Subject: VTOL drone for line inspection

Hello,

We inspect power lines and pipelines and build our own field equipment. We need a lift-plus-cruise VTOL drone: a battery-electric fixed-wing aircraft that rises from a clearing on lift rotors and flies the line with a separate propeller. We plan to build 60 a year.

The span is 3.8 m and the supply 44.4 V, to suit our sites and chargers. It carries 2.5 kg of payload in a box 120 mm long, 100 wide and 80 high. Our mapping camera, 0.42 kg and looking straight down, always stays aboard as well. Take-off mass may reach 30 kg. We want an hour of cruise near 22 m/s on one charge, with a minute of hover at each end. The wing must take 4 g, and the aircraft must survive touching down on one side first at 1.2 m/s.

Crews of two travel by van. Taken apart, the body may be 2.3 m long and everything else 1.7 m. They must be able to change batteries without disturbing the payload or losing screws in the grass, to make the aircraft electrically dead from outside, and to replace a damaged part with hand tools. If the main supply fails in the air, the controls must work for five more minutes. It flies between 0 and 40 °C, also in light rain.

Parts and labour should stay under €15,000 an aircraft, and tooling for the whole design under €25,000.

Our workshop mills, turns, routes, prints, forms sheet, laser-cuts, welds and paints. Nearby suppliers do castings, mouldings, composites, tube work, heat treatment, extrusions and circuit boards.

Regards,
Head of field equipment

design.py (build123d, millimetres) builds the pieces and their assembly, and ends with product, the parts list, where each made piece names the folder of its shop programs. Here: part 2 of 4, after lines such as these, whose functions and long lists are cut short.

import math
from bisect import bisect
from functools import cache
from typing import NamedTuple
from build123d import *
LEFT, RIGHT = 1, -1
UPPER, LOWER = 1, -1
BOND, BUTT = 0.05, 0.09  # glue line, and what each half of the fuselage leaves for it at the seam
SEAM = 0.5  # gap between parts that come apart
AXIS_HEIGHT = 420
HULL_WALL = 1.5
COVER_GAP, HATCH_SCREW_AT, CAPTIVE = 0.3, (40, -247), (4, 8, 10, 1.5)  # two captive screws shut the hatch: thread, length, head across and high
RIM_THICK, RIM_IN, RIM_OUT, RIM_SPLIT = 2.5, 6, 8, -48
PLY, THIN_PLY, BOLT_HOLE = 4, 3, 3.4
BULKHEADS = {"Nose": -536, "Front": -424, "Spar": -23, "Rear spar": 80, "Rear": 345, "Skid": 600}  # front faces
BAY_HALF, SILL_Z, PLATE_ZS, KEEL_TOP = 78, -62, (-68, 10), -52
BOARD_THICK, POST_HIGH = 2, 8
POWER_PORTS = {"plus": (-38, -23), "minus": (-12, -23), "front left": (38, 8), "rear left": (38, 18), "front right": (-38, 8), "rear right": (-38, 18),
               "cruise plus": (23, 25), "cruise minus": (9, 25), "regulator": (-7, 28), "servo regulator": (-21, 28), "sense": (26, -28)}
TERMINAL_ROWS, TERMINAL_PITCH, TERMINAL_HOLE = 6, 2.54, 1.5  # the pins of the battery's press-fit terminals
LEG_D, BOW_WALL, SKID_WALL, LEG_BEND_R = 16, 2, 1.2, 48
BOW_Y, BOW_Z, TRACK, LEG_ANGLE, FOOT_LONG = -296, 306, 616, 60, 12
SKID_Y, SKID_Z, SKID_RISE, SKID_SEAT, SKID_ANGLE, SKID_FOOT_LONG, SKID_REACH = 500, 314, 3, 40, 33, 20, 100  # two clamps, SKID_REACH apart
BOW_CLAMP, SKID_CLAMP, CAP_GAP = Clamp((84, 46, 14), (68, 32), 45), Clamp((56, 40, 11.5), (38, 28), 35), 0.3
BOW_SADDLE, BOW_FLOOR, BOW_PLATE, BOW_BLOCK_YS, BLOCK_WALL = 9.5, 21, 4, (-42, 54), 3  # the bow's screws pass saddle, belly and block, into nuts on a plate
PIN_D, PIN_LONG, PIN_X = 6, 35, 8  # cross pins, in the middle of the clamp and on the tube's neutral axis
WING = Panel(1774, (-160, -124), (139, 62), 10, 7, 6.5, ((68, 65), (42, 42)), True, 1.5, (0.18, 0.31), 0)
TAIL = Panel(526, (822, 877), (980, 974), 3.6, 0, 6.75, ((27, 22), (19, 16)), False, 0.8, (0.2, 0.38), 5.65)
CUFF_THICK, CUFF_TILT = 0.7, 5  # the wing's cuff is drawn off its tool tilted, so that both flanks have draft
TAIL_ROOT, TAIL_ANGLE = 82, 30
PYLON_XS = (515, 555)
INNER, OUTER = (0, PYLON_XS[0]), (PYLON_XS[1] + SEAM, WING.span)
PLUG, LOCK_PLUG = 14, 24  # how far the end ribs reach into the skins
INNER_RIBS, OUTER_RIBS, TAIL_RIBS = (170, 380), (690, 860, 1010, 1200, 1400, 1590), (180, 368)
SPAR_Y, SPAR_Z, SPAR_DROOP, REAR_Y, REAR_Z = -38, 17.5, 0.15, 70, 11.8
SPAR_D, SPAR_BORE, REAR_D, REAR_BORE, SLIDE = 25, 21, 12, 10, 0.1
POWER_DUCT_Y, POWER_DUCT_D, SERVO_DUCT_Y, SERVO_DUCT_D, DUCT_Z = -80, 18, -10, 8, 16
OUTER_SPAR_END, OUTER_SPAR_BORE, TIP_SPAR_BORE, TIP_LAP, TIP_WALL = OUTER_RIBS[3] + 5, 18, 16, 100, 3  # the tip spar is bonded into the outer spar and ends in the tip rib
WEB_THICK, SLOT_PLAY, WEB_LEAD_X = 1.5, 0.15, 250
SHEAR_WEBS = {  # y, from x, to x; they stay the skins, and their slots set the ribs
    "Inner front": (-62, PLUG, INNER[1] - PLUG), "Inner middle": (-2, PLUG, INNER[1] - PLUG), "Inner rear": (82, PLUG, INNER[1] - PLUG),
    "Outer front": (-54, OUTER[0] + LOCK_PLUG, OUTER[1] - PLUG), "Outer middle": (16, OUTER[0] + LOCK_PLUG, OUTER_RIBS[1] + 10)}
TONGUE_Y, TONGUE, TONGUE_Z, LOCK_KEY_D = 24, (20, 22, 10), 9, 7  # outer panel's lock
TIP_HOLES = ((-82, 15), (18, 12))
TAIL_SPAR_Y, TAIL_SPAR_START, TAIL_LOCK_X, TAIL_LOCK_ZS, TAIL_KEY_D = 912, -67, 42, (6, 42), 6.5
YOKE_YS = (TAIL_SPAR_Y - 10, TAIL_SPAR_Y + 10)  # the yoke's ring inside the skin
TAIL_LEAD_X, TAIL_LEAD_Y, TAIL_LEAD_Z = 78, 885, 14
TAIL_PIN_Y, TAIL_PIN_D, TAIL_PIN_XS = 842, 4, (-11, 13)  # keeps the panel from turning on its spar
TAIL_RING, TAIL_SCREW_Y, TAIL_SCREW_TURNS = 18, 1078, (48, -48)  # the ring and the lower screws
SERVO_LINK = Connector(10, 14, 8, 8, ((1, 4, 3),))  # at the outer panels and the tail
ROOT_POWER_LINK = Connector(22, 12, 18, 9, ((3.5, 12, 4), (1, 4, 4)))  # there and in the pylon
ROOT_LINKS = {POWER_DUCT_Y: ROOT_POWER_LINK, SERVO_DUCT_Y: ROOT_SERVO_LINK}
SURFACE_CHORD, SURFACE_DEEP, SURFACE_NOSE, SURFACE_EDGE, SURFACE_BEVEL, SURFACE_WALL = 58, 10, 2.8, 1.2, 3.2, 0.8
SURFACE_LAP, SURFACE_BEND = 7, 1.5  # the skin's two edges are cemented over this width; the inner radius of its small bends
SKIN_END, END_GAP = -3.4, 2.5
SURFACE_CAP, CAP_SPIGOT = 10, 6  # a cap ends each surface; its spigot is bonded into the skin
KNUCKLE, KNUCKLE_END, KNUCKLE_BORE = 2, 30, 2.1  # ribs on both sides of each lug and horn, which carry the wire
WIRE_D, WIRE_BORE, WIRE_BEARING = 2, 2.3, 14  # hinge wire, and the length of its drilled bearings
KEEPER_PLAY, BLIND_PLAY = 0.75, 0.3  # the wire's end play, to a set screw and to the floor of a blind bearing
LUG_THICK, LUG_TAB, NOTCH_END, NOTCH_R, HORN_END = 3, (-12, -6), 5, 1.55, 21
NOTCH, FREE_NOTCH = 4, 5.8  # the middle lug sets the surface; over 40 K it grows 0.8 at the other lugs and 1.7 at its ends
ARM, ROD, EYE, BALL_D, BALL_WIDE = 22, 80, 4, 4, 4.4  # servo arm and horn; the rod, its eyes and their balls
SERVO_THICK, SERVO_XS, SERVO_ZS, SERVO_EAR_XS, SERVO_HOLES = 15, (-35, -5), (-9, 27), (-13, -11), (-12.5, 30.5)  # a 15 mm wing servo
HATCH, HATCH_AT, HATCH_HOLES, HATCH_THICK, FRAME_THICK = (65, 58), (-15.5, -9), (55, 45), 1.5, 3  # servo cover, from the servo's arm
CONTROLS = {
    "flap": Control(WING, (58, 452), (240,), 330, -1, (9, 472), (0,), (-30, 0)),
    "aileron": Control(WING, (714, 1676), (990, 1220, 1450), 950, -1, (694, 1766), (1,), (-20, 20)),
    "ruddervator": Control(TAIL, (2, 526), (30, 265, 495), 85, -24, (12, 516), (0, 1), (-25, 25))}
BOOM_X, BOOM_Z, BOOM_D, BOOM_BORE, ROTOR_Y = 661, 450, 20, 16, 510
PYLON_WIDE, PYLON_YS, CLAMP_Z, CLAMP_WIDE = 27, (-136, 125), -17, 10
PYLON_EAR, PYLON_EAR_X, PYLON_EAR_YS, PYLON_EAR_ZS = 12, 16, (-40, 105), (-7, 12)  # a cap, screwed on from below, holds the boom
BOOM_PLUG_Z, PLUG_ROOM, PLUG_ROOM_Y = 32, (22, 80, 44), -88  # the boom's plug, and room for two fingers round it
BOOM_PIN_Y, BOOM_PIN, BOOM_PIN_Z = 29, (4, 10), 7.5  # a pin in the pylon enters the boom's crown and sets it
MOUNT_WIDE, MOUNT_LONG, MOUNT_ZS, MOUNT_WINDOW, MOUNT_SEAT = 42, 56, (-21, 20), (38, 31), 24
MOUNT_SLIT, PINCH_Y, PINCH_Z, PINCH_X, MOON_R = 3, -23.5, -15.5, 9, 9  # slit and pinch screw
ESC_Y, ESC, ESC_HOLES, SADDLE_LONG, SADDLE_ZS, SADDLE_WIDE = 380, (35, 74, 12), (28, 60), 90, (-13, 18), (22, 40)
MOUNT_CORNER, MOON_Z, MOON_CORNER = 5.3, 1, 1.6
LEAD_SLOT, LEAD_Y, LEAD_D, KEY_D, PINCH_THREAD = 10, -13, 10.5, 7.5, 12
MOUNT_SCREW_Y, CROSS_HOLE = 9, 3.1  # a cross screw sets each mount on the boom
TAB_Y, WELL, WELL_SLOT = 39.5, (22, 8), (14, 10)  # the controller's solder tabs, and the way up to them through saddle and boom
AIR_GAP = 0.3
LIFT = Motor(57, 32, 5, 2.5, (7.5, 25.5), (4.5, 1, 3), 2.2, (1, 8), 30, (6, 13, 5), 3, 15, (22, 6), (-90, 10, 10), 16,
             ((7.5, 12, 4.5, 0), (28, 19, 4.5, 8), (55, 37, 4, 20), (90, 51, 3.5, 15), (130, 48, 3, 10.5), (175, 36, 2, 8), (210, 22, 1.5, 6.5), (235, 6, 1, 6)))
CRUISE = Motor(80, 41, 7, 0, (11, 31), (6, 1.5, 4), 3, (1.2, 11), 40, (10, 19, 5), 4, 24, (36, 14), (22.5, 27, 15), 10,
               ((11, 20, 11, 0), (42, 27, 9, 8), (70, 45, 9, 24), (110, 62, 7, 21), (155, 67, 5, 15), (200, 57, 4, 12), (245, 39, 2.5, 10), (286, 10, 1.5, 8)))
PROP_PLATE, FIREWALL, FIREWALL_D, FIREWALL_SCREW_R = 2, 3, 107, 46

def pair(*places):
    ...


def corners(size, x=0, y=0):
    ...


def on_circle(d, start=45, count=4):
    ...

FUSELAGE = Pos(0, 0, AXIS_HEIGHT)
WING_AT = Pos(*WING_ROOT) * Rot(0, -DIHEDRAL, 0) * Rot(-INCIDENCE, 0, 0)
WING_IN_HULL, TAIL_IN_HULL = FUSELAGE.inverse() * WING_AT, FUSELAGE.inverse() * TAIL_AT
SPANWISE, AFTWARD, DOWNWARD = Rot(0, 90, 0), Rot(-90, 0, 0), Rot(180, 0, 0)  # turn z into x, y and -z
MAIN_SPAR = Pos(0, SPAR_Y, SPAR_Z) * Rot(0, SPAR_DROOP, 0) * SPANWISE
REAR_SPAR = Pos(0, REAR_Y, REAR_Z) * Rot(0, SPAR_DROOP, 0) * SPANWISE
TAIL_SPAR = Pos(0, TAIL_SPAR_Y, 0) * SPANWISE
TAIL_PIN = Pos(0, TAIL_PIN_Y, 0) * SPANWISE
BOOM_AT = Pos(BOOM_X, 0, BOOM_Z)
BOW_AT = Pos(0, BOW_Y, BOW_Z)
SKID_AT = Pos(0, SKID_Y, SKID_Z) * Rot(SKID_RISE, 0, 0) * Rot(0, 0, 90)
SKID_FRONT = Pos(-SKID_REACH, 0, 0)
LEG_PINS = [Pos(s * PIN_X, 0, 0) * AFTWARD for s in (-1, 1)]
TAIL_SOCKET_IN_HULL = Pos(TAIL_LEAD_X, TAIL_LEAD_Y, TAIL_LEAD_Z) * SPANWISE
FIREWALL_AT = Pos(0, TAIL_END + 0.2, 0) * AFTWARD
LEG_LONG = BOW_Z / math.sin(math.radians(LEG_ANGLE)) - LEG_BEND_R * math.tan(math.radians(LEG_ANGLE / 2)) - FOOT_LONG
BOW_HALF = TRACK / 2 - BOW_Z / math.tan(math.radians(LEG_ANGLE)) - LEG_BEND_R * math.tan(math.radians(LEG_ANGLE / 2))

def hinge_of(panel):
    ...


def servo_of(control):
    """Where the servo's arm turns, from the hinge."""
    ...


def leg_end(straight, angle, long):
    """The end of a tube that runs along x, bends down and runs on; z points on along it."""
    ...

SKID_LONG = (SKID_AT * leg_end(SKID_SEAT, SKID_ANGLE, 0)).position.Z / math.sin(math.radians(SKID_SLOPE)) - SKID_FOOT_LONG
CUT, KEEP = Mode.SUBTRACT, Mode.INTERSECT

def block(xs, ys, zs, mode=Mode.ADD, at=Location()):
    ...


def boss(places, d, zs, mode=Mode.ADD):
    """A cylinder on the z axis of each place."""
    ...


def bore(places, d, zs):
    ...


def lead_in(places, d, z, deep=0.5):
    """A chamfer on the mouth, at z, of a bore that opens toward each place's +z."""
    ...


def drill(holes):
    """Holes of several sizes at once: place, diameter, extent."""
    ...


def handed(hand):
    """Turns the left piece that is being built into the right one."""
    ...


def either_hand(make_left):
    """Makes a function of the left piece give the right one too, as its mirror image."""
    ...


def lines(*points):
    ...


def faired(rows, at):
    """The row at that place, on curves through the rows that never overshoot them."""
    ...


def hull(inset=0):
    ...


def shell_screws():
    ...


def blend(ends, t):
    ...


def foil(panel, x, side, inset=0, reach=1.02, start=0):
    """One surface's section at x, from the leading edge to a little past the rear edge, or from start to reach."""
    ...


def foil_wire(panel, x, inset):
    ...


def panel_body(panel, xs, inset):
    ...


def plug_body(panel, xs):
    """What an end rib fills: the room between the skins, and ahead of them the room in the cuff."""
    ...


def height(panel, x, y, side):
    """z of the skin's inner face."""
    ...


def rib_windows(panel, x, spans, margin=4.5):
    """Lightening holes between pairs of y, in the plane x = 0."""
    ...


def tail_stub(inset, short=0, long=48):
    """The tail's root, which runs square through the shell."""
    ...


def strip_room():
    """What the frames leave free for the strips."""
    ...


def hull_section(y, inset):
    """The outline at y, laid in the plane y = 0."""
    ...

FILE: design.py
def make_tail_yoke():
    """The frame that carries both tail spars, with the tail's roots"""
    locks, socket = [(s * TAIL_LOCK_X, TAIL_SPAR_Y) for s in (-1, 1)], TAIL_IN_HULL * TAIL_SPAR
    with BuildPart() as root:
        add(tail_stub(0, long=36))
        add(tail_stub(1.2, short=2).split(Plane.XZ.offset(-TAIL.nose[0] - 14), Keep.BOTTOM), mode=CUT)
        boss([socket], REAR_D + 5, (-TAIL_ROOT, -14))
        boss([socket], REAR_D + 3, (-14, -SEAM - 1))
        boss([TAIL_IN_HULL * TAIL_PIN], 13, (-14, -SEAM - 1))
        bore([TAIL_IN_HULL * TAIL_PIN], TAIL_PIN_D + 0.1, (-15, 0))
    with BuildPart() as web:
        extrude(Pos(0, TAIL_SPAR_Y - 1.5, 0) * hull_section(TAIL_SPAR_Y, HULL_WALL + 1.5), 3, dir=(0, 1, 0))
        bore([Pos(x, TAIL_SPAR_Y, z) * AFTWARD for x, z in ((-34, -21), (34, -21), (0, 37))], 42, (-2, 2))
    with BuildPart() as seat:  # for the servo's socket
        block((TAIL_LEAD_X - SERVO_LINK.socket - 2, 100), (TAIL_LEAD_Y - 7, TAIL_SPAR_Y - 8), (TAIL_LEAD_Z - 7, TAIL_LEAD_Z + 7))
        add(hull(HULL_WALL + 0.4), mode=KEEP)
        bore([TAIL_SOCKET_IN_HULL], SERVO_LINK.d + 2 * BOND, (-SERVO_LINK.socket, 0))
        bore([TAIL_SOCKET_IN_HULL], SERVO_DUCT_D, (-SERVO_LINK.socket - 2, 0))
    with BuildPart() as yoke:
        block((-100, 100), YOKE_YS, (-100, 100))
        add(hull(HULL_WALL + BOND), mode=KEEP)
        add(hull(HULL_WALL + BOND + RIM_THICK), mode=CUT)
        add(strip_room(), mode=CUT)
        add([web.part, *(half for part in (root.part, seat.part) for half in (part, part.mirror(Plane.YZ)))])
        boss([Pos(0, TAIL_SPAR_Y, 0) * AFTWARD], 22, (-9, 9))
        boss(locks, 10, TAIL_LOCK_ZS)
        bore(pair(socket), REAR_D + 0.2, (TAIL_SPAR_START - 1, 1))
        bore(locks, TAIL_KEY_D, (TAIL_LOCK_ZS[1], 100))
        bore(locks, 3.4, TAIL_LOCK_ZS)
        bore(locks, 4, (0, TAIL_LOCK_ZS[0] + 5))
        bore(locks, 6, (-15, TAIL_LOCK_ZS[0]))
        lead_in(pair(socket), REAR_D + 0.2, -SEAM)
    return yoke.part


FIREWALL_SCREWS = on_circle(2 * FIREWALL_SCREW_R, 0)


def make_tail_ring():
    """Stiffens the tail's end and takes the firewall's screws"""
    with BuildPart() as ring:
        boss([FIREWALL_AT], 130, (-TAIL_RING, 0))
        bore([FIREWALL_AT], 2 * FIREWALL_SCREW_R + 3, (-TAIL_RING, 0))
        boss([FIREWALL_AT * Pos(*p) for p in FIREWALL_SCREWS], 9, (-TAIL_RING, 0))
        boss(pair(*shell_screws()[2:]), 8, (-10.5, 0))
        add(hull(HULL_WALL + BOND), mode=KEEP)
        bore([FIREWALL_AT * Pos(*p) for p in FIREWALL_SCREWS], 2.8, (-TAIL_RING, 0))
        bore(pair(*shell_screws()[2:]), 2.3, (-14, 0))
    return ring.part


FIREWALL_VENTS, FIREWALL_VENT_D = on_circle(68, 22.5, 8), 16


def make_firewall():
    with BuildPart() as wall:
        with BuildSketch():
            Circle(FIREWALL_D / 2)
            Circle(11, mode=CUT)
            with Locations(*FIREWALL_VENTS):
                Circle(FIREWALL_VENT_D / 2, mode=CUT)
            with Locations(*on_circle(CRUISE.bolts)):
                Circle(4.5 / 2, mode=CUT)
            with Locations(*FIREWALL_SCREWS):
                Circle(2, mode=CUT)
        extrude(amount=FIREWALL)
    return wall.part


# ==== Undercarriage: x along the tube, z toward the belly
def bent_tube(start, straight, angle, long, wall):
    with BuildPart() as tube:
        with BuildLine() as path:
            seat = Line((start, 0, 0), (straight, 0, 0))
            knee = TangentArc(seat @ 1, leg_end(straight, angle, 0).position, tangent=(1, 0, 0))
            Line(knee @ 1, leg_end(straight, angle, long).position)
        with BuildSketch(Plane.YZ.offset(start)):
            Circle(LEG_D / 2)
            Circle(LEG_D / 2 - wall, mode=CUT)
        sweep(path=path.line)
    return tube.part


def make_bow():
    """Its cross pins are set in with retaining compound, and stay in it when the cap comes off."""
    with BuildPart() as bow:
        add(bent_tube(0, BOW_HALF, LEG_ANGLE, LEG_LONG, BOW_WALL))
        mirror(about=Plane.YZ)
        bore(LEG_PINS, PIN_D + 0.1, (-LEG_D, LEG_D))
    return bow.part


def make_skid():
    """The third leg: it keeps the aircraft level and the pusher off the ground"""
    with BuildPart() as skid:
        add(bent_tube(-SKID_REACH - SKID_SEAT, SKID_SEAT, SKID_ANGLE, SKID_LONG, SKID_WALL))
        bore([SKID_FRONT * pin for pin in LEG_PINS], PIN_D + 0.1, (-LEG_D, LEG_D))
    return skid.part


def make_foot(slope=LEG_ANGLE, long=FOOT_LONG, wall=BOW_WALL):
    """Its sole lies flat on the ground."""
    with BuildPart() as foot:
        boss([(0, 0)], LEG_D, (0, 2 * long))
        split(bisect_by=Plane(Pos(0, 0, long) * Rot(0, 90 - slope, 0)), keep=Keep.BOTTOM)
        boss([(0, 0)], LEG_D - 2 * wall - 0.4, (-16, 0))
        chamfer(foot.edges().sort_by(Axis.Z)[0], 1)
    return foot.part


def cap_face(clamp):
    return -CAP_GAP - clamp.size[2]


INSERT_TOP = cap_face(SKID_CLAMP) + SKID_CLAMP.screw
SKID_CLAMP_XS = (-SKID_REACH, 0)


def make_leg_cap(clamp, thick):
    """Half of a clamp; the cross pins lie shut in between the halves, and keep the tube from turning or sliding"""
    with BuildPart() as cap:
        with BuildSketch(Plane.XY.offset(-CAP_GAP)):
            Rectangle(*clamp.size[:2])
            with Locations(*corners(clamp.holes)):
                Circle(5.5 / 2, mode=CUT)
        extrude(amount=-thick)
        bore([SPANWISE], LEG_D, (-clamp.size[0], clamp.size[0]))
        if clamp is BOW_CLAMP:
            for x in (-PIN_X, PIN_X):
                with BuildSketch(), Locations((x, 0)):
                    SlotCenterToCenter(PIN_LONG, PIN_D, rotation=90)
                    Rectangle(PIN_D, 2 * PIN_LONG, align=(Align.MIN, Align.CENTER), mode=KEEP)
                revolve(axis=Axis((x, 0, 0), (0, 1, 0)), mode=CUT)
        else:
            bore(LEG_PINS, PIN_D, (-clamp.size[1], clamp.size[1]))
    return cap.part


def make_bow_shim():
    """Fills the room between the flat saddle and the belly"""
    with BuildPart() as shim:
        with BuildSketch(Plane.XY.offset(CAP_GAP + BOW_SADDLE)):
            Rectangle(*BOW_CLAMP.size[:2])
            with Locations(*corners(BOW_CLAMP.holes)):
                Circle(5.5 / 2, mode=CUT)
        extrude(amount=10)
        add(BOW_AT.inverse() * FUSELAGE * hull(-0.02), mode=CUT)
    return shim.part


def make_bow_block():
    """A box between belly, tray and side plates, bonded to all; the clamp and the plate squeeze its floor"""
    (long, wide, _), half, top = BOW_CLAMP.size, BAY_HALF - THIN_PLY - BOND, AXIS_HEIGHT + SILL_Z - BOW_Z - BOND
    with BuildPart() as box:
        with BuildSketch():
            with Locations((0, sum(BOW_BLOCK_YS) / 2)), GridLocations(2 * half - BLOCK_WALL, 0, 2, 1):
                Rectangle(BLOCK_WALL, BOW_BLOCK_YS[1] - BOW_BLOCK_YS[0])
            with Locations((0, sum(BOW_BLOCK_YS) / 2)), GridLocations(long + BLOCK_WALL + 1, 0, 2, 1):
                Rectangle(BLOCK_WALL, BOW_BLOCK_YS[1] - BOW_BLOCK_YS[0])
            with GridLocations(0, wide + BLOCK_WALL + 1, 1, 2):
                Rectangle(2 * half, BLOCK_WALL)
        extrude(amount=top)
        block((-long / 2 - 1, long / 2 + 1), (-wide / 2 - 1, wide / 2 + 1), (0, BOW_FLOOR))
        for s in (-1, 1):  # flanges, which widen the bond to the tray
            block((s * (long / 2 + 1), s * half), BOW_BLOCK_YS, (top - 2, top))
        add(BOW_AT.inverse() * FUSELAGE * hull(HULL_WALL + BOND), mode=KEEP)
        add(BOW_AT.inverse() * FUSELAGE * strip_room(), mode=CUT)
        bore(corners(BOW_CLAMP.holes), 5.5, (0, BOW_FLOOR))
    return box.part


def make_bow_plate():
    """Spreads the pull of the bow's nuts over the block's floor"""
    with BuildPart() as plate:
        with BuildSketch():
            RectangleRounded(*BOW_CLAMP.size[:2], 3)
            RectangleRounded(BOW_CLAMP.holes[0] - 22, BOW_CLAMP.holes[1] - 10, 6, mode=CUT)
            with Locations(*corners(BOW_CLAMP.holes)):
                Circle(5.5 / 2, mode=CUT)
        extrude(amount=BOW_PLATE)
    return plate.part


def make_skid_saddle():
    """Between the tube and the belly"""
    long, wide, _ = SKID_CLAMP.size
    with BuildPart() as saddle:
        with BuildSketch(Plane.XY.offset(CAP_GAP)):
            with Locations((-SKID_REACH / 2, 0)):
                Rectangle(long + SKID_REACH, LEG_D + 4)
            with Locations(*[(x, 0) for x in SKID_CLAMP_XS]):
                RectangleRounded(long, wide, 3)
                with Locations(*corners(SKID_CLAMP.holes)):
                    Circle(5.5 / 2, mode=CUT)
        extrude(amount=20)
        bore([SPANWISE], LEG_D, (-SKID_REACH - long, long))
        bore([SKID_FRONT * pin for pin in LEG_PINS], PIN_D + 0.2, (-PIN_LONG / 2 - 0.3, PIN_LONG / 2 + 0.3))
        add(SKID_AT.inverse() * FUSELAGE * hull(-0.02), mode=CUT)
    return saddle.part


def make_skid_block():
    """Inside the belly, from bulkhead to bulkhead, with the inserts for the caps' screws"""
    (long, wide, _), in_hull = SKID_CLAMP.size, SKID_AT.inverse() * FUSELAGE
    screws = [p for x in SKID_CLAMP_XS for p in corners(SKID_CLAMP.holes, x)]
    with BuildPart() as pad:
        with BuildSketch(), Locations((-SKID_REACH / 2, 0)):
            RectangleRounded(long + 14 + SKID_REACH, wide + 10, 8)
        extrude(amount=INSERT_TOP - 5)
        boss(screws, 13, (0, INSERT_TOP))
        with BuildSketch(Plane(in_hull * Location(Plane.YZ))) as keel:
            front, back = BULKHEADS["Rear"] + PLY + BOND, BULKHEADS["Skid"] - BOND
            Polygon((front, -120), (back, -120), (back, KEEL_TOP), (front + 60, PLATE_ZS[0] + 10), (front + 8, PLATE_ZS[0] - 1), (front, PLATE_ZS[0] - 1), align=None)
        for side, x in zip((-1, 1), SKID_CLAMP_XS):
            extrude(Pos(0, side * (wide / 2 + 2), 0) * keel.sketch, 2, both=True)
            for end in (-1, 1):
                block((x + end * long / 2, x + end * (long / 2 + 3)), (-wide / 2 - 1, wide / 2 + 1), (0, INSERT_TOP + 12))
        add(in_hull * hull(HULL_WALL + BOND), mode=KEEP)
        add(in_hull * strip_room(), mode=CUT)
        bore(screws, 5.5, (0, INSERT_TOP))
        bore(screws, 6, (INSERT_TOP - 8, INSERT_TOP))
    return pad.part


# ==== Wing and tail
def hatch_of(control):
    """The middle of a wing servo's cover, on the skin's inner face."""
    servo = servo_of(control).position
    return hinge_of(WING) * Pos(servo.X + HATCH_AT[0], servo.Y + HATCH_AT[1], WING.wall - SURFACE_DEEP)


def hatch_opening():
    with BuildSketch() as opening:
        RectangleRounded(HATCH[0] + 2 * COVER_GAP, HATCH[1] + 2 * COVER_GAP, 4 + COVER_GAP)
    return opening.sketch


LOCK_AT = Pos(PYLON_XS[1] + 12, TONGUE_Y, 0)
PANEL_CONTROL = {INNER: CONTROLS["flap"], OUTER: CONTROLS["aileron"]}


def make_skin(panel, xs, side, hand=LEFT):
    sections = []
    for x in xs:
        outer, inner = (foil(panel, x, side, inset, 1, panel.lap[0]) for inset in (0, panel.wall))
        sections.append(Face(Wire([outer, *lines(outer @ 1, inner @ 1), inner, *lines(inner @ 0, outer @ 0)])))
    with BuildPart() as skin:
        loft(sections, ruled=True)
        if panel is WING and side == LOWER:
            extrude(hatch_of(PANEL_CONTROL[xs]) * hatch_opening(), 3, both=True, mode=CUT)
            if xs == OUTER:
                bore([LOCK_AT], LOCK_KEY_D, (-2, 3))
        handed(hand)
    return skin.part


def cuff_at(panel, xs):
    """The cuff's rear edges lie in the plane y = 0 of this place, and its ends stand square to it."""
    a, b = (foil(panel, x, UPPER, 0, panel.lap[1]) @ 1 for x in xs)
    return Pos(a) * Rot(0, 0, math.degrees(math.atan2(b.Y - a.Y, b.X - a.X))) * Rot(CUFF_TILT if panel.flat else 0, 0, 0)


def cuff_body(panel, xs, out):
    """The leading edge, grown by out, from the cuff's place; it runs on past the cuff's ends and rear edges."""
    sections = []
    for x in (blend((xs[0] - 12, xs[1] + 12), k / 16) for k in range(17)):
        upper, lower = (foil(panel, x, side, -out, panel.lap[1] + 0.12) for side in (UPPER, LOWER))
        sections.append(Wire([upper, *lines(upper @ 1, lower @ 1), lower]))
    return cuff_at(panel, xs).inverse() * Solid.make_loft(sections)


def make_cuff(panel, xs, hand=LEFT):
    """The leading edge, too tight a bend for plywood; it laps both skins by 10 to 20."""
    end = min((cuff_at(panel, xs).inverse() * Pos(foil(panel, xs[1], UPPER, -1, panel.lap[1]) @ t)).position.X for t in (0, 1))
    with BuildPart() as cuff:
        block((2 * BOND, end - 2 * BOND), (-50, 0), (-50, 50))
        add(cuff_body(panel, xs, BOND + CUFF_THICK), mode=KEEP)
        add(cuff_body(panel, xs, BOND), mode=CUT)
        handed(hand)
    return cuff.part


def rib_holes(panel, x):
    """The seats and ducts that cross the panel at x: axis, diameter."""
    duct = lambda y: Pos(0, y, DUCT_Z) * SPANWISE
    if panel is TAIL:
        return [(TAIL_SPAR, REAR_D + 2 * BOND)]
    if x < PYLON_XS[1]:
        return [(MAIN_SPAR, SPAR_D), (REAR_SPAR, REAR_D + 2 * BOND), (duct(POWER_DUCT_Y), POWER_DUCT_D), (duct(SERVO_DUCT_Y), SERVO_DUCT_D)]
    reach = [(REAR_SPAR, REAR_BORE, OUTER_RIBS[0]), (duct(SERVO_DUCT_Y), SERVO_DUCT_D, CONTROLS["aileron"].horn)]
    return [(MAIN_SPAR, SPAR_BORE if x <= OUTER_SPAR_END else OUTER_SPAR_BORE), *((axis, d) for axis, d, end in reach if x <= end)]


def webs_at(x):
    """y of the shear webs that cross the wing at x."""
    return [y for y, x0, x1 in SHEAR_WEBS.values() if x0 < x < x1]


def half_height(x, y):
    return (height(WING, x, y, LOWER) + height(WING, x, y, UPPER)) / 2


def rib_spans(panel, x):
    """Where the rib at x is lightened."""
    nose, hinge = blend(panel.nose, x / panel.span), blend(panel.hinge, x / panel.span)
    if panel is TAIL:
        return [(TAIL_SPAR_Y + 13, hinge - 24)]
    if x < PYLON_XS[1]:
        return [(nose + 16, POWER_DUCT_Y - 15), (SHEAR_WEBS["Inner middle"][0] + 8, REAR_Y - 13)]
    return [(nose + 16, SHEAR_WEBS["Outer front"][0] - 8), (max([-6, *webs_at(x)]) + 8, min(REAR_Y - 13, hinge - 24))]


def rear_span(x):
    """Where a printed rib is lightened behind the rear spar."""
    return [(REAR_Y + 10, blend(WING.hinge, x / WING.span) - 12)]


def make_rib(panel, x):
    outboard = x + THIN_PLY / 2
    with BuildPart() as rib:
        extrude(Pos(-outboard, 0, 0) * Face(foil_wire(panel, outboard, panel.wall + BOND)).moved(Pos(THIN_PLY / 2, 0, 0)), THIN_PLY, dir=(-1, 0, 0))
        split(bisect_by=Plane.XZ.offset(-(blend(panel.hinge, outboard / panel.span) + SKIN_END - THIN_PLY - 0.02)))
        extrude(rib_windows(panel, x, rib_spans(panel, x)), THIN_PLY, both=True, mode=CUT)
        for axis, d in rib_holes(panel, x):
            centre = (axis * Pos(0, 0, x)).position
            bore([Pos(0, centre.Y, centre.Z) * SPANWISE], d, (-THIN_PLY, THIN_PLY))
        for y in webs_at(x) if panel is WING else ():
            block((-THIN_PLY, THIN_PLY), (y - (WEB_THICK + SLOT_PLAY) / 2, y + (WEB_THICK + SLOT_PLAY) / 2), (half_height(x, y) - SLOT_PLAY, 50), CUT)
    return rib.part


def make_shear_web(name):
    """Stands between the skins from end rib to end rib, the outer middle one only to just past the second rib, and is halved into the ribs that it crosses"""
    y, x0, x1 = SHEAR_WEBS[name]
    xs = [blend((x0 + BOND, x1 - BOND), k / 4) for k in range(5)]
    top = [(x, min(height(WING, x, y + s * WEB_THICK / 2, UPPER) for s in (-1, 1)) - BOND) for x in xs]
    with BuildPart() as web:
        with BuildSketch(Plane.XZ):
            Polygon((xs[0], WING.wall + BOND), (xs[-1], WING.wall + BOND), *reversed(top), align=None)
            for x in (x for x in INNER_RIBS + OUTER_RIBS if x0 < x < x1):
                with Locations((x, 0)):
                    Rectangle(THIN_PLY + SLOT_PLAY, 2 * half_height(x, y), mode=CUT)
            if name == "Inner middle":  # for the flap servo's lead
                with Locations((WEB_LEAD_X, DUCT_Z)):
                    Circle(SERVO_DUCT_D / 2, mode=CUT)
        extrude(amount=WEB_THICK / 2, both=True)
    return web.part


WEB_ENDS = {"flap": (PLUG + 1, INNER[1] - PLUG - 0.5), "aileron": (OUTER[0] + LOCK_PLUG + 1.5, OUTER[1] - PLUG + 1), "ruddervator": (PLUG + 0.5, TAIL.span - PLUG - 0.5)}


def make_web(name):
    """The rear web, which closes the skins and carries the hinge lugs"""
    control = CONTROLS[name]
    panel, (x0, x1) = control.panel, WEB_ENDS[name]
    bottom, top = (side * (min(side * (foil(panel, x, side, panel.wall, 1) @ 1).Z for x in (x0, x1)) - BOND) - panel.hinge_z for side in (LOWER, UPPER))
    with BuildPart() as web:
        with BuildSketch(Plane.XZ):
            with Locations(((x0 + x1) / 2, (top + bottom) / 2)):
                Rectangle(x1 - x0, top - bottom)
            with Locations(*[(x, LUG_TAB[1] / 2) for x in control.lugs]):
                Rectangle(LUG_THICK + 2 * BOND, -LUG_TAB[1] + 2 * BOND, mode=CUT)
        extrude(amount=THIN_PLY / 2, both=True)
    return web.part


SURFACE_SLOPE = math.atan2(SURFACE_NOSE + SURFACE_DEEP - SURFACE_EDGE, SURFACE_CHORD)

def surface_top(y):
    return SURFACE_NOSE / math.cos(SURFACE_SLOPE) - y * (SURFACE_NOSE / math.cos(SURFACE_SLOPE) + SURFACE_DEEP - SURFACE_EDGE) / SURFACE_CHORD


def surface_cell(y0, y1, wall):
    return (y0, wall - SURFACE_DEEP), (y1, wall - SURFACE_DEEP), (y1, surface_top(y1) - wall), (y0, surface_top(y0) - wall)


def fixed_edge(x0, x1):
    """The wing's trailing edge beside a control surface, from x0 to x1 along the hinge; hollow, and shut at its outer end."""
    hinge = hinge_of(WING)
    with BuildPart() as edge:
        with BuildSketch(Plane(hinge * Location(Plane.YZ.offset(x0)))):
            Polygon(*surface_cell(SKIN_END + 0.2, SURFACE_CHORD, 0), align=None)
        extrude(amount=x1 - x0)
        with BuildSketch(Plane(hinge * Location(Plane.YZ.offset(x0)))):
            Polygon(*surface_cell(3.5, 36, 1.8), align=None)
        extrude(amount=x1 - x0 - 14, mode=CUT)
    return edge.part


def end_rib(xs, edge, within, spans):
    """A plug in the wing's skins, with the piece of trailing edge that belongs to it."""
    with BuildPart() as rib:
        add(edge)
        block(within, (-200, 250), (-10, 50), KEEP)
        add(plug_body(WING, xs))
        block((xs[0] + 3, xs[1] - 2), (SKIN_END - 2, 0), (2 - SURFACE_DEEP, 1.5), at=hinge_of(WING))
        extrude(Pos(xs[0], 0, 0) * rib_windows(WING, xs[1], spans, 3), xs[1] - xs[0], dir=(1, 0, 0), mode=CUT)
    return rib.part


def wire_bore(x0, x1):
    bore([hinge_of(WING) * SPANWISE], WIRE_BORE, (x0, x1))


def keeper_at(control, x):
    """The outer end of a set screw, from the hinge; z points away from the wire."""
    return Pos(x, 0, 0) * Rot(0, math.copysign(90, x - control.horn), 0)


def wire_way(control, end):
    """From the set screw to the end of the fixed edge: two short bearings, and between them a channel that is open in front."""
    x0, x1 = sorted((control.keepers[0], end))
    wire_bore(x0 - 2, x1 + 2)
    block((x0 + WIRE_BEARING + 1, x1 - WIRE_BEARING - 1), (SKIN_END, WIRE_BORE * 0.7), (-WIRE_BORE * 0.7, WIRE_BORE * 0.7), CUT, hinge_of(WING))


@either_hand
def make_inner_root_rib():
    """Solid between the spars, where it hands them the skins' torque; the wing's two sockets sit in it."""
    flap = CONTROLS["flap"]
    with BuildPart() as rib:
        add(end_rib((0, PLUG), fixed_edge(-5, flap.ends[0] - END_GAP), (0, 200), rib_spans(WING, PLUG)[:1]))
        drill([(axis, d, (-1, PLUG + 1)) for axis, d in rib_holes(WING, 0)])
        drill([(Pos(0, y, DUCT_Z) * SPANWISE, link.d + 2 * BOND, (-1, link.socket)) for y, link in ROOT_LINKS.items()])
        wire_way(flap, flap.ends[0] - END_GAP)
    return rib.part


@either_hand
def make_outer_root_rib():
    aileron, x = CONTROLS["aileron"], OUTER[0]
    with BuildPart() as rib:
        add(end_rib((x, x + LOCK_PLUG), fixed_edge(x - 5, aileron.ends[0] - END_GAP), (x, x + 300), [*rib_spans(WING, x)[:1], (TONGUE_Y + TONGUE[1] / 2 + 4, REAR_Y - 9), *rear_span(x)]))
        drill([(axis, d, (x - 1, x + LOCK_PLUG + 1)) for axis, d in rib_holes(WING, x)])
        bore([Pos(x, SERVO_DUCT_Y, DUCT_Z) * SPANWISE], SERVO_LINK.d + 3, (0, LOCK_PLUG))  # the plug hangs loose on its lead in here
        block((x, PYLON_XS[1] + TONGUE[0] + 1), (TONGUE_Y - TONGUE[1] / 2 - 0.3, TONGUE_Y + TONGUE[1] / 2 + 0.3), (TONGUE_Z, TONGUE_Z + TONGUE[2] + 0.4), CUT)
        bore([LOCK_AT], 3.4, (0, TONGUE_Z))
        bore([LOCK_AT], 6.5, (0, TONGUE_Z - 4))
        wire_bore(aileron.wire[0] - BLIND_PLAY, aileron.ends[0])
    return rib.part


@either_hand
def make_tip_rib():
    aileron, x = CONTROLS["aileron"], WING.span
    with BuildPart() as rib:
        add(end_rib((x - PLUG, x), fixed_edge(aileron.ends[1] + END_GAP, x + 9), (x - 300, x), rib_spans(WING, x)))
        add(panel_body(WING, (x - 2, x), WING.wall + BOND))
        bore([Pos(x, y, z) * SPANWISE for y, z in TIP_HOLES], 5, (-3, 0))
        drill([(axis, d, (x - PLUG - 1, x - TIP_WALL)) for axis, d in rib_holes(WING, x)])
        wire_way(aileron, aileron.ends[1] + END_GAP)
    return rib.part


PYLON_SCREWS = [(s * PYLON_EAR_X, y) for y in PYLON_EAR_YS for s in (-1, 1)]


@either_hand
def make_pylon():
    """A section of the wing, with the blade that the boom is laid into from below, wired and whole. It stands on the boom's axis."""
    flap, (x0, x1), (front, back) = CONTROLS["flap"], PYLON_XS, PYLON_YS
    to_wing, spans = BOOM_AT.inverse() * WING_AT, [*rib_spans(WING, x1 - 1), *rear_span(x1)]
    with BuildPart() as section:
        add(end_rib((x0 - PLUG, x0 + 1), fixed_edge(flap.ends[1] + END_GAP, x1 + 6), (0, x1), spans))
        add(panel_body(WING, (x0 + 0.15, x1), 0))
        block((x0 + 3, x1 - 2), (SKIN_END - 2, 0), (1 - SURFACE_DEEP, 2), at=hinge_of(WING))
        extrude(Pos(x0 - PLUG, 0, 0) * rib_windows(WING, x1, spans, 3.2), x1 - x0 + PLUG - 3, dir=(1, 0, 0), mode=CUT)
        block((x1 - 1, x1 + TONGUE[0]), (TONGUE_Y - TONGUE[1] / 2, TONGUE_Y + TONGUE[1] / 2), (TONGUE_Z, TONGUE_Z + TONGUE[2]))
        chamfer(section.edges().group_by(Axis.X)[-1], 1)
        bore([LOCK_AT], 4, (TONGUE_Z, TONGUE_Z + TONGUE[2]))
        wire_bore(flap.ends[1], flap.wire[1] + BLIND_PLAY)
    with BuildPart() as pylon:
        with BuildSketch(Plane.YZ):
            with BuildLine():
                nose = Spline((front, 14), (front - 6, 22), (front + 1, 30), (front + 6, 40), (front + 4, 53))
                Polyline(nose @ 1, (POWER_DUCT_Y, 51), (100, 46), (back + 15, 44.5), (back, 0), (front, 0), nose @ 0)
            make_face()
            with Locations((-8, 30)):
                RectangleRounded(64, 32, 8, mode=CUT)
            with Locations((77, 28)):
                RectangleRounded(86, 28, 8, mode=CUT)
        extrude(amount=PYLON_WIDE / 2, both=True)
        boss(PYLON_SCREWS, PYLON_EAR, (0, PYLON_EAR_ZS[1]))
        with BuildSketch(), Locations((0, PLUG_ROOM_Y)):
            RectangleRounded(*PLUG_ROOM[:2], 4)
        extrude(amount=PLUG_ROOM[2], mode=CUT)
        block((-PYLON_WIDE / 2, PYLON_WIDE / 2), (POWER_DUCT_Y - 14, POWER_DUCT_Y + 14), (BOOM_PLUG_Z, PLUG_ROOM[2]))
        add(to_wing * section.part)
        drill([(to_wing * axis, d, (x0 - PLUG - 1, x1 - 12 if d == POWER_DUCT_D else x1 + 1)) for axis, d in rib_holes(WING, x0)])
        bore([to_wing * Pos(x1, SERVO_DUCT_Y, DUCT_Z) * SPANWISE], SERVO_LINK.d + 2 * BOND, (-SERVO_LINK.socket, 1))
        bore([AFTWARD], BOOM_D, (front - 1, back + 5))
        block((-PYLON_WIDE, PYLON_WIDE), (front - 1, back + 5), (-1, CAP_GAP), CUT)
        with BuildSketch(), Locations((0, POWER_DUCT_Y)):
            RectangleRounded(POWER_DUCT_D - 1, 22, 5)
        extrude(amount=66, mode=CUT)
        bore([(0, POWER_DUCT_Y)], ROOT_POWER_LINK.d + 2 * BOND, (0, BOOM_PLUG_Z + ROOT_POWER_LINK.socket))
        bore([(0, POWER_DUCT_Y)], ROOT_POWER_LINK.d + 0.6, (0, BOOM_PLUG_Z))
        bore([(0, BOOM_PIN_Y)], BOOM_PIN[0] + 2 * BOND, (0, BOOM_PIN_Z + BOOM_PIN[1]))
        bore(PYLON_SCREWS, 5, (0, PYLON_EAR_ZS[1]))
    return pylon.part


def make_pylon_cap():
    """The pylon's round underside; its four screws draw the boom up into the blade."""
    with BuildPart() as cap:
        boss([AFTWARD], PYLON_WIDE, PYLON_YS)
        for y in PYLON_EAR_YS:
            with BuildSketch(), Locations((0, y)):
                SlotCenterToCenter(2 * PYLON_EAR_X, PYLON_EAR)
            extrude(amount=PYLON_EAR_ZS[0])
        split(bisect_by=Plane.XY.offset(-CAP_GAP), keep=Keep.BOTTOM)
        bore([AFTWARD], BOOM_D, PYLON_YS)
        bore(PYLON_SCREWS, 4.5, (PYLON_EAR_ZS[0], 0))
        bore(PYLON_SCREWS, 9.4, (-PYLON_WIDE, PYLON_EAR_ZS[0]))
    return cap.part


def make_tail_end_rib(tip):
    x0, x1 = (TAIL.span - PLUG, TAIL.span) if tip else (0, PLUG)
    with BuildPart() as rib:
        add(plug_body(TAIL, (x0, x1)))
        if tip:
            bore([Pos(x1, TAIL_SPAR_Y + 24, 0) * SPANWISE], 5, (-PLUG, 0))
        else:
            bore([TAIL_SPAR], REAR_D + 2 * BOND, (x0, x1))
            bore([TAIL_PIN], TAIL_PIN_D + 2 * BOND, (x0, x1))
            extrude(rib_windows(TAIL, x1, [(TAIL_PIN_Y + 9, TAIL_SPAR_Y - 12), *rib_spans(TAIL, x1)], 2.5), PLUG, dir=(1, 0, 0), mode=CUT)
    return rib.part


# ==== Control surfaces and their linkages
def surface_bends():
    """The skin's chin, nose and lap: centre, radius of its middle (negative where it bends outward), and the angle of its outward normal before and after."""
    small, floor = SURFACE_BEND + SURFACE_WALL / 2, SURFACE_WALL / 2 - SURFACE_DEEP
    circles = [(Vector(SURFACE_BEVEL + small / 2, floor + small), small), (Vector(0, 0), SURFACE_NOSE - SURFACE_WALL / 2),
               (Vector(SURFACE_CHORD - SURFACE_LAP, floor + SURFACE_WALL + BOND + small), -small)]
    tangents = [math.degrees(math.atan2((b - a).Y, (b - a).X) + math.acos((r - s) / (b - a).length)) for (a, r), (b, s) in zip(circles, circles[1:])]
    normals = [270, *tangents, 90]
    return [(*circle, *turn) for circle, turn in zip(circles, zip(normals, normals[1:]))]


def surface_line(out, bends=3):
    """The skin's section, so far outside its middle: from the trailing edge along the underside, round the nose and back."""
    at = lambda centre, r, angle: centre + Vector(r + out, 0).rotate(Axis.Z, angle)
    arcs = [Edge.make_three_point_arc(*(at(centre, r, angle) for angle in (a, (a + b) / 2, b))) for centre, r, a, b in surface_bends()]
    starts, ends = [Vector(SURFACE_CHORD, (arcs[0] @ 0).Y), *(arc @ 1 for arc in arcs)], [*(arc @ 0 for arc in arcs), Vector(SURFACE_CHORD, (arcs[-1] @ 1).Y)]
    straights = [Edge.make_line(a, b) for a, b in zip(starts, ends)]
    return [straights[0], *(edge for k in range(bends) for edge in (arcs[k], straights[k + 1]))]


def surface_nose(end, out=-SURFACE_WALL / 2 - BOND):
    """The room in the skin as far aft as end, or with out the whole section."""
    edges = surface_line(out, 2)
    with BuildSketch(Plane.YZ) as outline:
        make_face([*edges, Edge.make_line(edges[-1] @ 1, edges[0] @ 0)] if out > 0 else [*edges[1:], Edge.make_line(edges[-1] @ 1, edges[1] @ 0)])
        with Locations((end, 0)):
            Rectangle(SURFACE_CHORD, SURFACE_CHORD, align=(Align.MIN, Align.CENTER), mode=CUT)
    return outline.sketch


def surface_notches(control):
    """x, width and aft end of the notches for the lugs and the horn."""
    middle = control.lugs[len(control.lugs) // 2]
    return [*((x, NOTCH if x == middle else FREE_NOTCH, NOTCH_END) for x in control.lugs), (control.horn, LUG_THICK + 0.2, HORN_END)]


def knuckle_xs(control):
    return [x + s * (wide + KNUCKLE) / 2 for x, wide, _ in surface_notches(control) for s in (-1, 1)]


def make_surface(name, hand):
    control, (outer, inner) = CONTROLS[name], (surface_line(s * SURFACE_WALL / 2) for s in (1, -1))
    with BuildPart() as surface:
        with BuildSketch(Plane.YZ.offset(control.skin[0])):
            make_face([*outer, *inner, Edge.make_line(outer[0] @ 0, inner[0] @ 0), Edge.make_line(outer[-1] @ 1, inner[-1] @ 1)])
        extrude(amount=control.skin[1] - control.skin[0], dir=(1, 0, 0))
        for x, wide, end in surface_notches(control):
            with BuildSketch(), Locations((x, end - 20)):
                RectangleRounded(wide, 40, NOTCH_R)
            extrude(amount=20, both=True, mode=CUT)
        handed(hand)
    return surface.part


@either_hand
def make_surface_cap():
    """Shuts the skin's end, flush with it; the wire passes its solid nose, or the wire's set screw bites there."""
    outer = surface_line(SURFACE_WALL / 2)
    with BuildPart() as cap:
        with BuildSketch(Plane.YZ):
            make_face([*outer, Edge.make_line(outer[-1] @ 1, outer[0] @ 0)])
        extrude(amount=SURFACE_CAP, dir=(1, 0, 0))
        extrude(surface_nose(SURFACE_CHORD - 2 * SURFACE_LAP), CAP_SPIGOT, dir=(-1, 0, 0))
        bore([SPANWISE], WIRE_BORE, (-CAP_SPIGOT, SURFACE_CAP))
    return cap.part


def make_knuckle():
    """A nose rib, bonded into the skin beside a notch, with the wire's bearing"""
    with BuildPart() as rib:
        extrude(surface_nose(KNUCKLE_END), KNUCKLE / 2, both=True)
        bore([SPANWISE], KNUCKLE_BORE, (-KNUCKLE, KNUCKLE))
    return rib.part


def make_hinge_lug():
    with BuildPart() as lug:
        with BuildSketch(Plane.YZ):
            Circle(SURFACE_NOSE - 0.1)
            Polygon((0, SURFACE_NOSE - 0.1), (SKIN_END, 2.2), (SKIN_END, 0), (LUG_TAB[0], 0), LUG_TAB, (SKIN_END, LUG_TAB[1]),
                    (SKIN_END, LUG_TAB[1] - 1.5), (-2, LUG_TAB[1] - 1.5), (2, -1.5), align=None)
            Circle(WIRE_D / 2 + BOND, mode=CUT)
        extrude(amount=LUG_THICK / 2, both=True)
    return lug.part


def make_horn():
    """Bonded between two knuckles, with the hinge wire through it"""
    with BuildPart() as horn:
        with BuildSketch(Plane.YZ):
            add(Plane.YZ.to_local_coords(surface_nose(HORN_END - NOTCH_R, SURFACE_WALL / 2)))
            Polygon((SURFACE_BEVEL + 0.8, 2 - SURFACE_DEEP), (1.5, -14), (-3, 2.6 - ARM), (2.5, -3.1 - ARM), (HORN_END - 3, -SURFACE_DEEP), align=None)
            with Locations((0, -ARM)):
                Circle(4.2)
                Circle(2.5 / 2, mode=CUT)
            Circle(WIRE_BORE / 2, mode=CUT)
        extrude(amount=LUG_THICK / 2, both=True)
    return horn.part


def make_hinge_wire(name):
    with BuildPart() as wire:
        boss([(0, 0)], WIRE_D, CONTROLS[name].wire)
        chamfer(wire.edges().filter_by(GeomType.CIRCLE), 0.5)
    return wire.part


SERVO_SCREWS = [Pos(SERVO_EAR_XS[1], -z, 0) * SPANWISE for z in SERVO_HOLES]


def servo_posts(zs):
    """The two posts that a servo's ears are screwed to."""
    for screw in SERVO_SCREWS:
        block((SERVO_EAR_XS[0] - 8, SERVO_EAR_XS[0]), (screw.position.Y - 3.2, screw.position.Y + 3.2), zs)
    bore(SERVO_SCREWS, 1.8, (-12, 0))


@either_hand
def make_servo_cover():
    """Lies flush in the wing's underside and carries the servo"""
    face = -SERVO_THICK / 2
    with BuildPart() as cover:
        with BuildSketch(Plane.XY.offset(face)):
            with Locations(HATCH_AT):
                RectangleRounded(*HATCH, 4)
            with Locations(*corners(HATCH_HOLES, *HATCH_AT)):
                Circle(3.4 / 2, mode=CUT)
            SlotOverall(24, 5, rotation=90, mode=CUT)
        extrude(amount=-HATCH_THICK)
        for side in (-1, 1):  # ribs that take the posts' load to the cover's screws
            edge = HATCH_AT[1] + side * (HATCH[1] / 2 - 1.9)
            block((HATCH_AT[0] - 21, HATCH_AT[0] + 21), (edge, edge - side * 2.2), (face, face + 6))
            block((SERVO_EAR_XS[0] - 8, SERVO_EAR_XS[0]), (edge, edge - side * 4), (face, face + 6))
        servo_posts((face, 4))
    return cover.part


def make_servo_frame():
    """Bonded inside the skin, and tapped for the cover's screws"""
    with BuildPart() as frame:
        with BuildSketch():
            RectangleRounded(HATCH[0] + 8, HATCH[1] + 9, 6)
            RectangleRounded(HATCH_HOLES[0] - 8, HATCH[1] - 3, 2, mode=CUT)
        extrude(amount=FRAME_THICK)
        bore(corners(HATCH_HOLES), 3, (0, FRAME_THICK))
    return frame.part


@either_hand
def make_servo_cradle():
    """Bonded under the tail, which is too thin to take its servo inside; a rib stands behind the skin at each of its ends."""
    face = SERVO_THICK / 2
    with BuildPart() as cradle:
        block((SERVO_XS[0], SERVO_XS[1] - 1), (-SERVO_HOLES[1] - 4, -SERVO_HOLES[0] + 4), (face, face + 8))
        servo_posts((-4, face))
        add((hinge_of(TAIL) * servo_of(CONTROLS["ruddervator"])).inverse() * panel_body(TAIL, (0, 200), -BOND), mode=CUT)
    return cradle.part


# ==== Booms
MOUNT_SCREWS = on_circle(LIFT.bolts)
PINCH_AT = Pos(PINCH_X, PINCH_Y, PINCH_Z) * SPANWISE


def half_moon():
    with BuildSketch(Plane.XZ.offset(-MOUNT_LONG / 2)) as opening:
        with Locations((0, MOON_Z)):
            Circle(MOON_R)
            Rectangle(4 * MOON_R, 2 * MOON_R, align=(Align.CENTER, Align.MIN), mode=CUT)
        fillet(opening.vertices().group_by(Axis.Y)[-1], MOON_CORNER)
    return opening.sketch


def make_motor_mount():
    """The boom comes in from -y and seats in the far wall."""
    with BuildPart() as mount:
        block((-MOUNT_WIDE / 2, MOUNT_WIDE / 2), (-MOUNT_LONG / 2, MOUNT_LONG / 2), MOUNT_ZS)
        with BuildSketch(Plane.YZ), Locations((0, sum(MOUNT_ZS) / 2)):
            RectangleRounded(*MOUNT_WINDOW, MOUNT_CORNER)
        extrude(amount=MOUNT_WIDE, both=True, mode=CUT)
        bore([AFTWARD], BOOM_D, (-MOUNT_LONG, MOUNT_SEAT))
        lead_in([AFTWARD * DOWNWARD], BOOM_D, MOUNT_LONG / 2)
        extrude(half_moon(), MOUNT_LONG / 2 - MOUNT_SEAT, dir=(0, -1, 0), mode=CUT)
        bore(MOUNT_SCREWS, 4.5, (0, MOUNT_ZS[1]))
        bore(MOUNT_SCREWS, KEY_D, (MOUNT_ZS[0], 0))
        bore([(0, LEAD_Y)], LEAD_D, MOUNT_ZS)
        bore([(0, MOUNT_SCREW_Y)], CROSS_HOLE, (MOUNT_ZS[0], 0))
        bore([(0, MOUNT_SCREW_Y)], 3, (0, MOUNT_ZS[1]))
        with BuildSketch(Plane.XY.offset(MOUNT_ZS[0])), Locations((0, -MOUNT_LONG / 2)):
            SlotCenterToCenter(MOUNT_LONG, MOUNT_SLIT, rotation=90)
        extrude(amount=-MOUNT_ZS[0] - 5, mode=CUT)
        bore([PINCH_AT], 6, (0, MOUNT_WIDE))
        bore([PINCH_AT], 3.4, (-PINCH_X, 0))
        bore([PINCH_AT], 3, (-MOUNT_WIDE, -PINCH_X))
        bore([PINCH_AT], 4, (-MOUNT_WIDE, -PINCH_X - PINCH_THREAD))
    return mount.part


SADDLE_SCREW = Pos(0, 0, CLAMP_Z) * SPANWISE


def make_esc_saddle():
    """Slit below and pinched on the boom; the leads come up through a well at each end"""
    with BuildPart() as saddle:
        with BuildSketch(Plane.XZ):
            Polygon(*[(s * SADDLE_WIDE[k] / 2, SADDLE_ZS[k]) for s, k in ((-1, 0), (1, 0), (1, 1), (-1, 1))], align=None)
        extrude(amount=SADDLE_LONG / 2, both=True)
        block((-CLAMP_WIDE / 2, CLAMP_WIDE / 2), (-7, 7), (CLAMP_Z - 5, 0))
        bore([AFTWARD], BOOM_D + 2 * BOND, (-SADDLE_LONG, SADDLE_LONG))
        block((-0.75, 0.75), (-SADDLE_LONG, SADDLE_LONG), (CLAMP_Z - 6, 0), CUT)
        bore([SADDLE_SCREW], 3.4, (-CLAMP_WIDE, CLAMP_WIDE))
        with BuildSketch(), GridLocations(0, 2 * TAB_Y, 1, 2):
            RectangleRounded(*WELL, 3)
        extrude(amount=SADDLE_ZS[1], mode=CUT)
        with BuildSketch(Plane.XY.offset(BOOM_D / 2 + 2.5)):
            RectangleRounded(20, ESC[1] - 8, 4)
        extrude(amount=SADDLE_ZS[1], mode=CUT)
        bore(corners(ESC_HOLES), 2.9, SADDLE_ZS)
        bore(corners(ESC_HOLES), 5, (SADDLE_ZS[0], SADDLE_ZS[1] - 4))
    return saddle.part


def make_propeller_plate(motor):
    with BuildPart() as plate:
        with BuildSketch():
            Circle(motor.hub[0] / 2)
            with Locations(*on_circle(motor.circle)):
                Circle(motor.screw / 2 + 0.2, mode=CUT)
        extrude(amount=PROP_PLATE)
    return plate.part


# ==== Boards
def make_board(size, holes, terminals=()):
    with BuildPart() as board:
        with BuildSketch():
            RectangleRounded(*size, 3)
            with Locations(*corners(holes)):
                Circle(1.6, mode=CUT)
            for name in terminals:
                with Locations(POWER_PORTS[name]), GridLocations(TERMINAL_PITCH, TERMINAL_PITCH, TERMINAL_ROWS, TERMINAL_ROWS):
                    Circle(TERMINAL_HOLE / 2, mode=CUT)
        extrude(amount=BOARD_THICK)
    return board.part


# ==== Bought parts
def make_carbon_tube(d, inside, zs, holes=()):
    """Roll-wrapped tube, ordered cut and drilled; holes: place, diameter, extent."""
    with BuildPart() as tube:
        with BuildSketch(Plane.XY.offset(zs[0])):
            Circle(d / 2)
            if inside:
                Circle(inside / 2, mode=CUT)
        extrude(amount=zs[1] - zs[0])
        chamfer(tube.edges().filter_by(GeomType.CIRCLE).group_by(SortBy.RADIUS)[-1], 0.4)
        for place, size, extent in holes:
            bore([place], size, extent)
    return tube.part


BOOM_HALF = ROTOR_Y + MOUNT_SEAT - 1


def make_boom():
    """Its three holes are drilled in one setting, so that the rotors stand parallel and square to the wing.
    The motors' leads go in at its ends first, and run down the open slots as the mounts slide on."""
    with BuildPart() as boom:
        add(AFTWARD * make_carbon_tube(BOOM_D - 0.04, BOOM_BORE, (-BOOM_HALF, BOOM_HALF)))
        with BuildSketch():  # ways for the leads
            with Locations((0, POWER_DUCT_Y)):
                SlotOverall(30, LEAD_SLOT, rotation=90)
            with GridLocations(0, 2 * BOOM_HALF, 1, 2):
                SlotOverall(2 * (BOOM_HALF - ROTOR_Y - LEAD_Y + 8), LEAD_SLOT, rotation=90)
            with GridLocations(0, 2 * ESC_Y, 1, 2), GridLocations(0, 2 * TAB_Y, 1, 2):
                RectangleRounded(*WELL_SLOT, 3)
        extrude(amount=BOOM_D, mode=CUT)
        bore([(0, BOOM_PIN_Y)], BOOM_PIN[0] + 0.1, (0, BOOM_D))
        bore([(0, end * (ROTOR_Y + MOUNT_SCREW_Y)) for end in (-1, 1)], CROSS_HOLE, (-BOOM_D, 0))
    return boom.part


def bearing_seats(motor):
    return 3, motor.high - 7 - motor.bearing[2]


def stator_radius(motor):
    return motor.d / 2 - motor.ring - motor.magnet[0] - AIR_GAP


def make_motor_stator(motor):
    """Base, bearing tube and 12 laminated teeth"""
    outside, wide = motor.bearing[1:]
    z0, z1 = motor.stack
    tooth, tip, opening = motor.teeth
    with BuildPart() as stator:
        boss([(0, 0)], motor.d - 9, (0, motor.base))
        if motor.rim:
            boss([(0, 0)], motor.d, (0, motor.rim))
        boss([(0, 0)], outside + 5, (0, motor.high - 7))
        with BuildSketch(Plane.XY.offset(z0)):
            Circle(stator_radius(motor))
            Circle(stator_radius(motor) - tip, mode=CUT)
            with PolarLocations(stator_radius(motor), 12, 15):
                Rectangle(6, opening, mode=CUT)
            with PolarLocations(0, 12):
                Rectangle(stator_radius(motor) - tip / 2, tooth, align=(Align.MIN, Align.CENTER))
            Circle(motor.d / 4)
        extrude(amount=z1 - z0)
        bore([(0, 0)], outside - 2, (0, motor.high))
        bore([(0, 0)], outside, (0, bearing_seats(motor)[0] + wide))
        bore([(0, 0)], outside, (bearing_seats(motor)[1], motor.high))
        bore(on_circle(motor.bolts), 4, (0, motor.base))
        turn, start, wide = motor.outlet
        block((start, motor.d), (-wide / 2, wide / 2), (0, motor.base), CUT, Rot(0, 0, turn))
    return stator.part


def make_motor_winding(motor):
    """Twelve coils that fill the slots, and the ring of wire that links them in delta"""
    z0, z1 = motor.stack
    tooth, tip, _ = motor.teeth
    half_pitch = math.pi / 12
    inner, outer = motor.d / 4, (stator_radius(motor) - tip) * math.cos(half_pitch)
    with BuildPart() as coil:
        for r in (inner + 0.1, outer - 0.1):
            with BuildSketch(Plane(Pos(r, 0, (z0 + z1) / 2) * SPANWISE)):
                RectangleRounded(z1 - z0 + 4, 2 * r * math.tan(half_pitch) - 0.2, 1.8)
        loft()
        block((inner, outer), (-tooth / 2, tooth / 2), motor.stack, CUT)
    with BuildPart() as winding:
        with PolarLocations(0, 12):
            add(coil.part)
        with BuildSketch(Plane.XY.offset(z0 - 2)):
            Circle(inner + 4)
            Circle(inner - 2.5, mode=CUT)
        extrude(amount=1.5)
    return winding.part


def make_motor_bell(motor):
    """Bell with 14 magnets in a steel ring, and its shaft with the collar that holds it in the bearings."""
    shaft, r, top = motor.bearing[0], motor.d / 2, motor.high - 1
    with BuildPart() as bell:
        boss([(0, 0)], motor.d, (max(motor.rim + 1, 2), top))
        chamfer(bell.edges().sort_by(Axis.Z)[-1], 2)
        bore([(0, 0)], motor.d - 3, (2, top - 3))
        with BuildSketch(Plane.XY.offset(motor.stack[0])):
            Circle(r - 1)
            Circle(r - motor.ring, mode=CUT)
            with PolarLocations(r - motor.ring, 14):
                Rectangle(3 * motor.magnet[0], motor.magnet[1])
            Circle(stator_radius(motor) + AIR_GAP, mode=CUT)
        extrude(amount=motor.stack[1] - motor.stack[0])
        bore(on_circle(motor.d * 0.68, 0, 6), motor.d / 8, (top - 4, top))
        boss([(0, 0)], motor.hub[0] + 2, (top - 5, motor.high))
        boss([(0, 0)], shaft - 0.04, (1, motor.high + 3))
        boss([(0, 0)], shaft + 2, (1, bearing_seats(motor)[0] - 0.1))
        boss([(0, 0)], shaft + 2, (motor.high - 6.9, top))
        bore(on_circle(motor.circle), motor.screw, (top - 5, motor.high))
    return bell.part


def make_motor_bearing(motor):
    inside, outside, wide = motor.bearing
    with BuildPart() as bearing:
        boss([(0, 0)], outside, (0, wide))
        bore([(0, 0)], inside, (0, wide))
    return bearing.part


def make_propeller(motor, sense, thrust=1):
    """Two twisted blades; sense 1 turns anticlockwise about z, thrust 1 pulls toward +z."""
    across_hub, high = motor.hub
    sections = []
    for k in range(motor.stations + 1):
        r = blend((motor.blade[0][0], motor.blade[-1][0]), k / motor.stations)
        chord, thick, twist = faired(motor.blade, r)
        lead = 0.22 * max(chord - motor.blade[0][1], 0)
        points = [Vector(0, lead + y * chord, z * thick) for y, z in on_circle(1, 0, 8)]
        ways = [Vector(0, 0, s * thick * math.pi / 8) for s in (1, -1)]
        back, face = (Edge.make_spline(half, ways[::s], parameters=list(range(5)), scale=False) for half, s in ((points[:5], 1), ([*points[4:], points[0]], -1)))
        sections.append(Pos(r, 0, high / 2) * Rot(thrust * twist, 0, 0) * Face(Wire([back, face])))
    with BuildPart() as blade:
        loft(sections)
    with BuildPart() as propeller:
        boss([(0, 0)], across_hub, (0, high))
        for turn in (0, 180):
            add(Rot(0, 0, turn) * blade.part)
        bore([(0, 0)], across_hub + 2, (high, high + 5))
        bore([(0, 0)], motor.bearing[0], (0, high))
        bore(on_circle(motor.circle), motor.screw + 0.2, (0, high))
        if sense < 0:
            mirror(about=Plane.XZ, mode=Mode.REPLACE)
    return propeller.part


def make_lift_esc():
    """Finned lid, three terminals in front and two capacitors behind; the leads are soldered to tabs under these."""
    wide, long, high = ESC
    with BuildPart() as esc:
        with BuildSketch():
            RectangleRounded(wide, long, 2)
        extrude(amount=high)
        with BuildSketch(Plane.XY.offset(high)), GridLocations(4.4, 0, 6, 1):
            Rectangle(2.4, long - 8)
        extrude(amount=-1.5, mode=CUT)
        boss([Pos(x, -long / 2, 5) * AFTWARD for x in (-11, 0, 11)], 5, (-3, 0))
        boss([Pos(x, long / 2, 7) * AFTWARD for x in (-7, 7)], 11, (-4, 11))
        for x in (-10, 0, 10):
            block((x - 3.5, x + 3.5), (-TAB_Y - 2.5, -long / 2), (0, 3))
        for x, half in ((-7, 3.5), (0, 1.5), (7, 3.5)):
            block((x - half, x + half), (long / 2, TAB_Y + 2.5), (0, 1))
        bore(corners(ESC_HOLES), 2.5, (0, 6))
    return esc.part


def make_servo_case():
    """x along the output, z forward."""
    with BuildPart() as case:
        block(SERVO_XS, (-SERVO_THICK / 2, SERVO_THICK / 2), SERVO_ZS)
        fillet(case.edges().filter_by(Axis.X), 1.5)
        block(SERVO_EAR_XS, (-6, 6), (SERVO_HOLES[0] - 3.2, SERVO_HOLES[1] + 3.2))
        bore([Pos(0, 0, z) * SPANWISE for z in SERVO_HOLES], 2.4, SERVO_EAR_XS)
        bore([SPANWISE], 6, (SERVO_XS[1] - 8, SERVO_XS[1]))
    return case.part


def make_servo_arm():
    """The splined output with its arm."""
    with BuildPart() as arm:
        with BuildSketch(Plane.YZ):
            with Locations((0, -ARM / 2)):
                SlotCenterToCenter(ARM, 7, rotation=90)
            Circle(4.5)
            with Locations((0, -ARM)):
                Circle(2.5 / 2, mode=CUT)
        extrude(amount=LUG_THICK / 2, both=True)
        boss([SPANWISE], 5.9, (SERVO_XS[1] - 7.9, 0))
        boss([SPANWISE], 8, (SERVO_XS[1] + 0.1, 0))
    return arm.part


def make_pushrod():
    """M3 rod with two rod ends."""
    eyes = [Pos(0, y, 0) * SPANWISE for y in (0, ROD)]
    with BuildPart() as rod:
        boss([AFTWARD], 3, (0, ROD))
        boss([AFTWARD], EYE - 0.2, (0, 16))
        boss([AFTWARD], EYE - 0.2, (ROD - 16, ROD))
        boss(eyes, 7, (-EYE / 2, EYE / 2))
        bore(eyes, BALL_D + 0.1, (-EYE, EYE))
    return rod.part


def make_link_ball():
    """The screw clamps it; the rod's eye turns on it."""
    with BuildPart() as ball:
        boss([(0, 0)], BALL_D, (-BALL_WIDE / 2, BALL_WIDE / 2))
        bore([(0, 0)], 2.6, (-BALL_WIDE, BALL_WIDE))
    return ball.part


def make_tube_plug():
    with BuildPart() as plug:
        boss([(0, 0)], LEG_D, (0, 3))
        fillet(plug.edges().sort_by(Axis.Z)[-1], 2)
        boss([(0, 0)], LEG_D - 2 * SKID_WALL - 2 * BOND, (-10, 0))
        bore([(0, 0)], 10, (-10, 0))
    return plug.part


def make_bush(hole, wall, long):
    with BuildPart() as bush:
        boss([(0, 0)], hole - 2 * BOND, (-long, 0))
        bore([(0, 0)], hole - 2 * BOND - 2 * wall, (-long, 0))
    return bush.part


def keyed_nose(link, play=0):
    """Round, with one flat."""
    r = link.d / 2 - 1.1 + play
    with BuildSketch() as nose:
        Circle(r)
        with Locations((0.8 * r + play / 5, 0)):
            Rectangle(link.d, link.d, align=(Align.MIN, Align.CENTER), mode=CUT)
    return nose.sketch


def make_socket(link):
    with BuildPart() as socket:
        boss([(0, 0)], link.d, (-link.socket, 0))
        extrude(keyed_nose(link, BOND), -link.nose - 0.2, mode=CUT)
        for d, circle, count in link.pins:
            boss(on_circle(circle, 180 / count, count), d, (-link.nose - 0.2, -2))
    return socket.part


def make_plug(link):
    with BuildPart() as plug:
        extrude(keyed_nose(link), -link.nose)
        chamfer(plug.faces().sort_by(Axis.Z)[0].edges(), 0.4)
        boss([(0, 0)], link.d, (0, link.plug))
        for d, circle, count in link.pins:
            bore(on_circle(circle, 180 / count, count), d, (-link.nose, -1))
    return plug.part
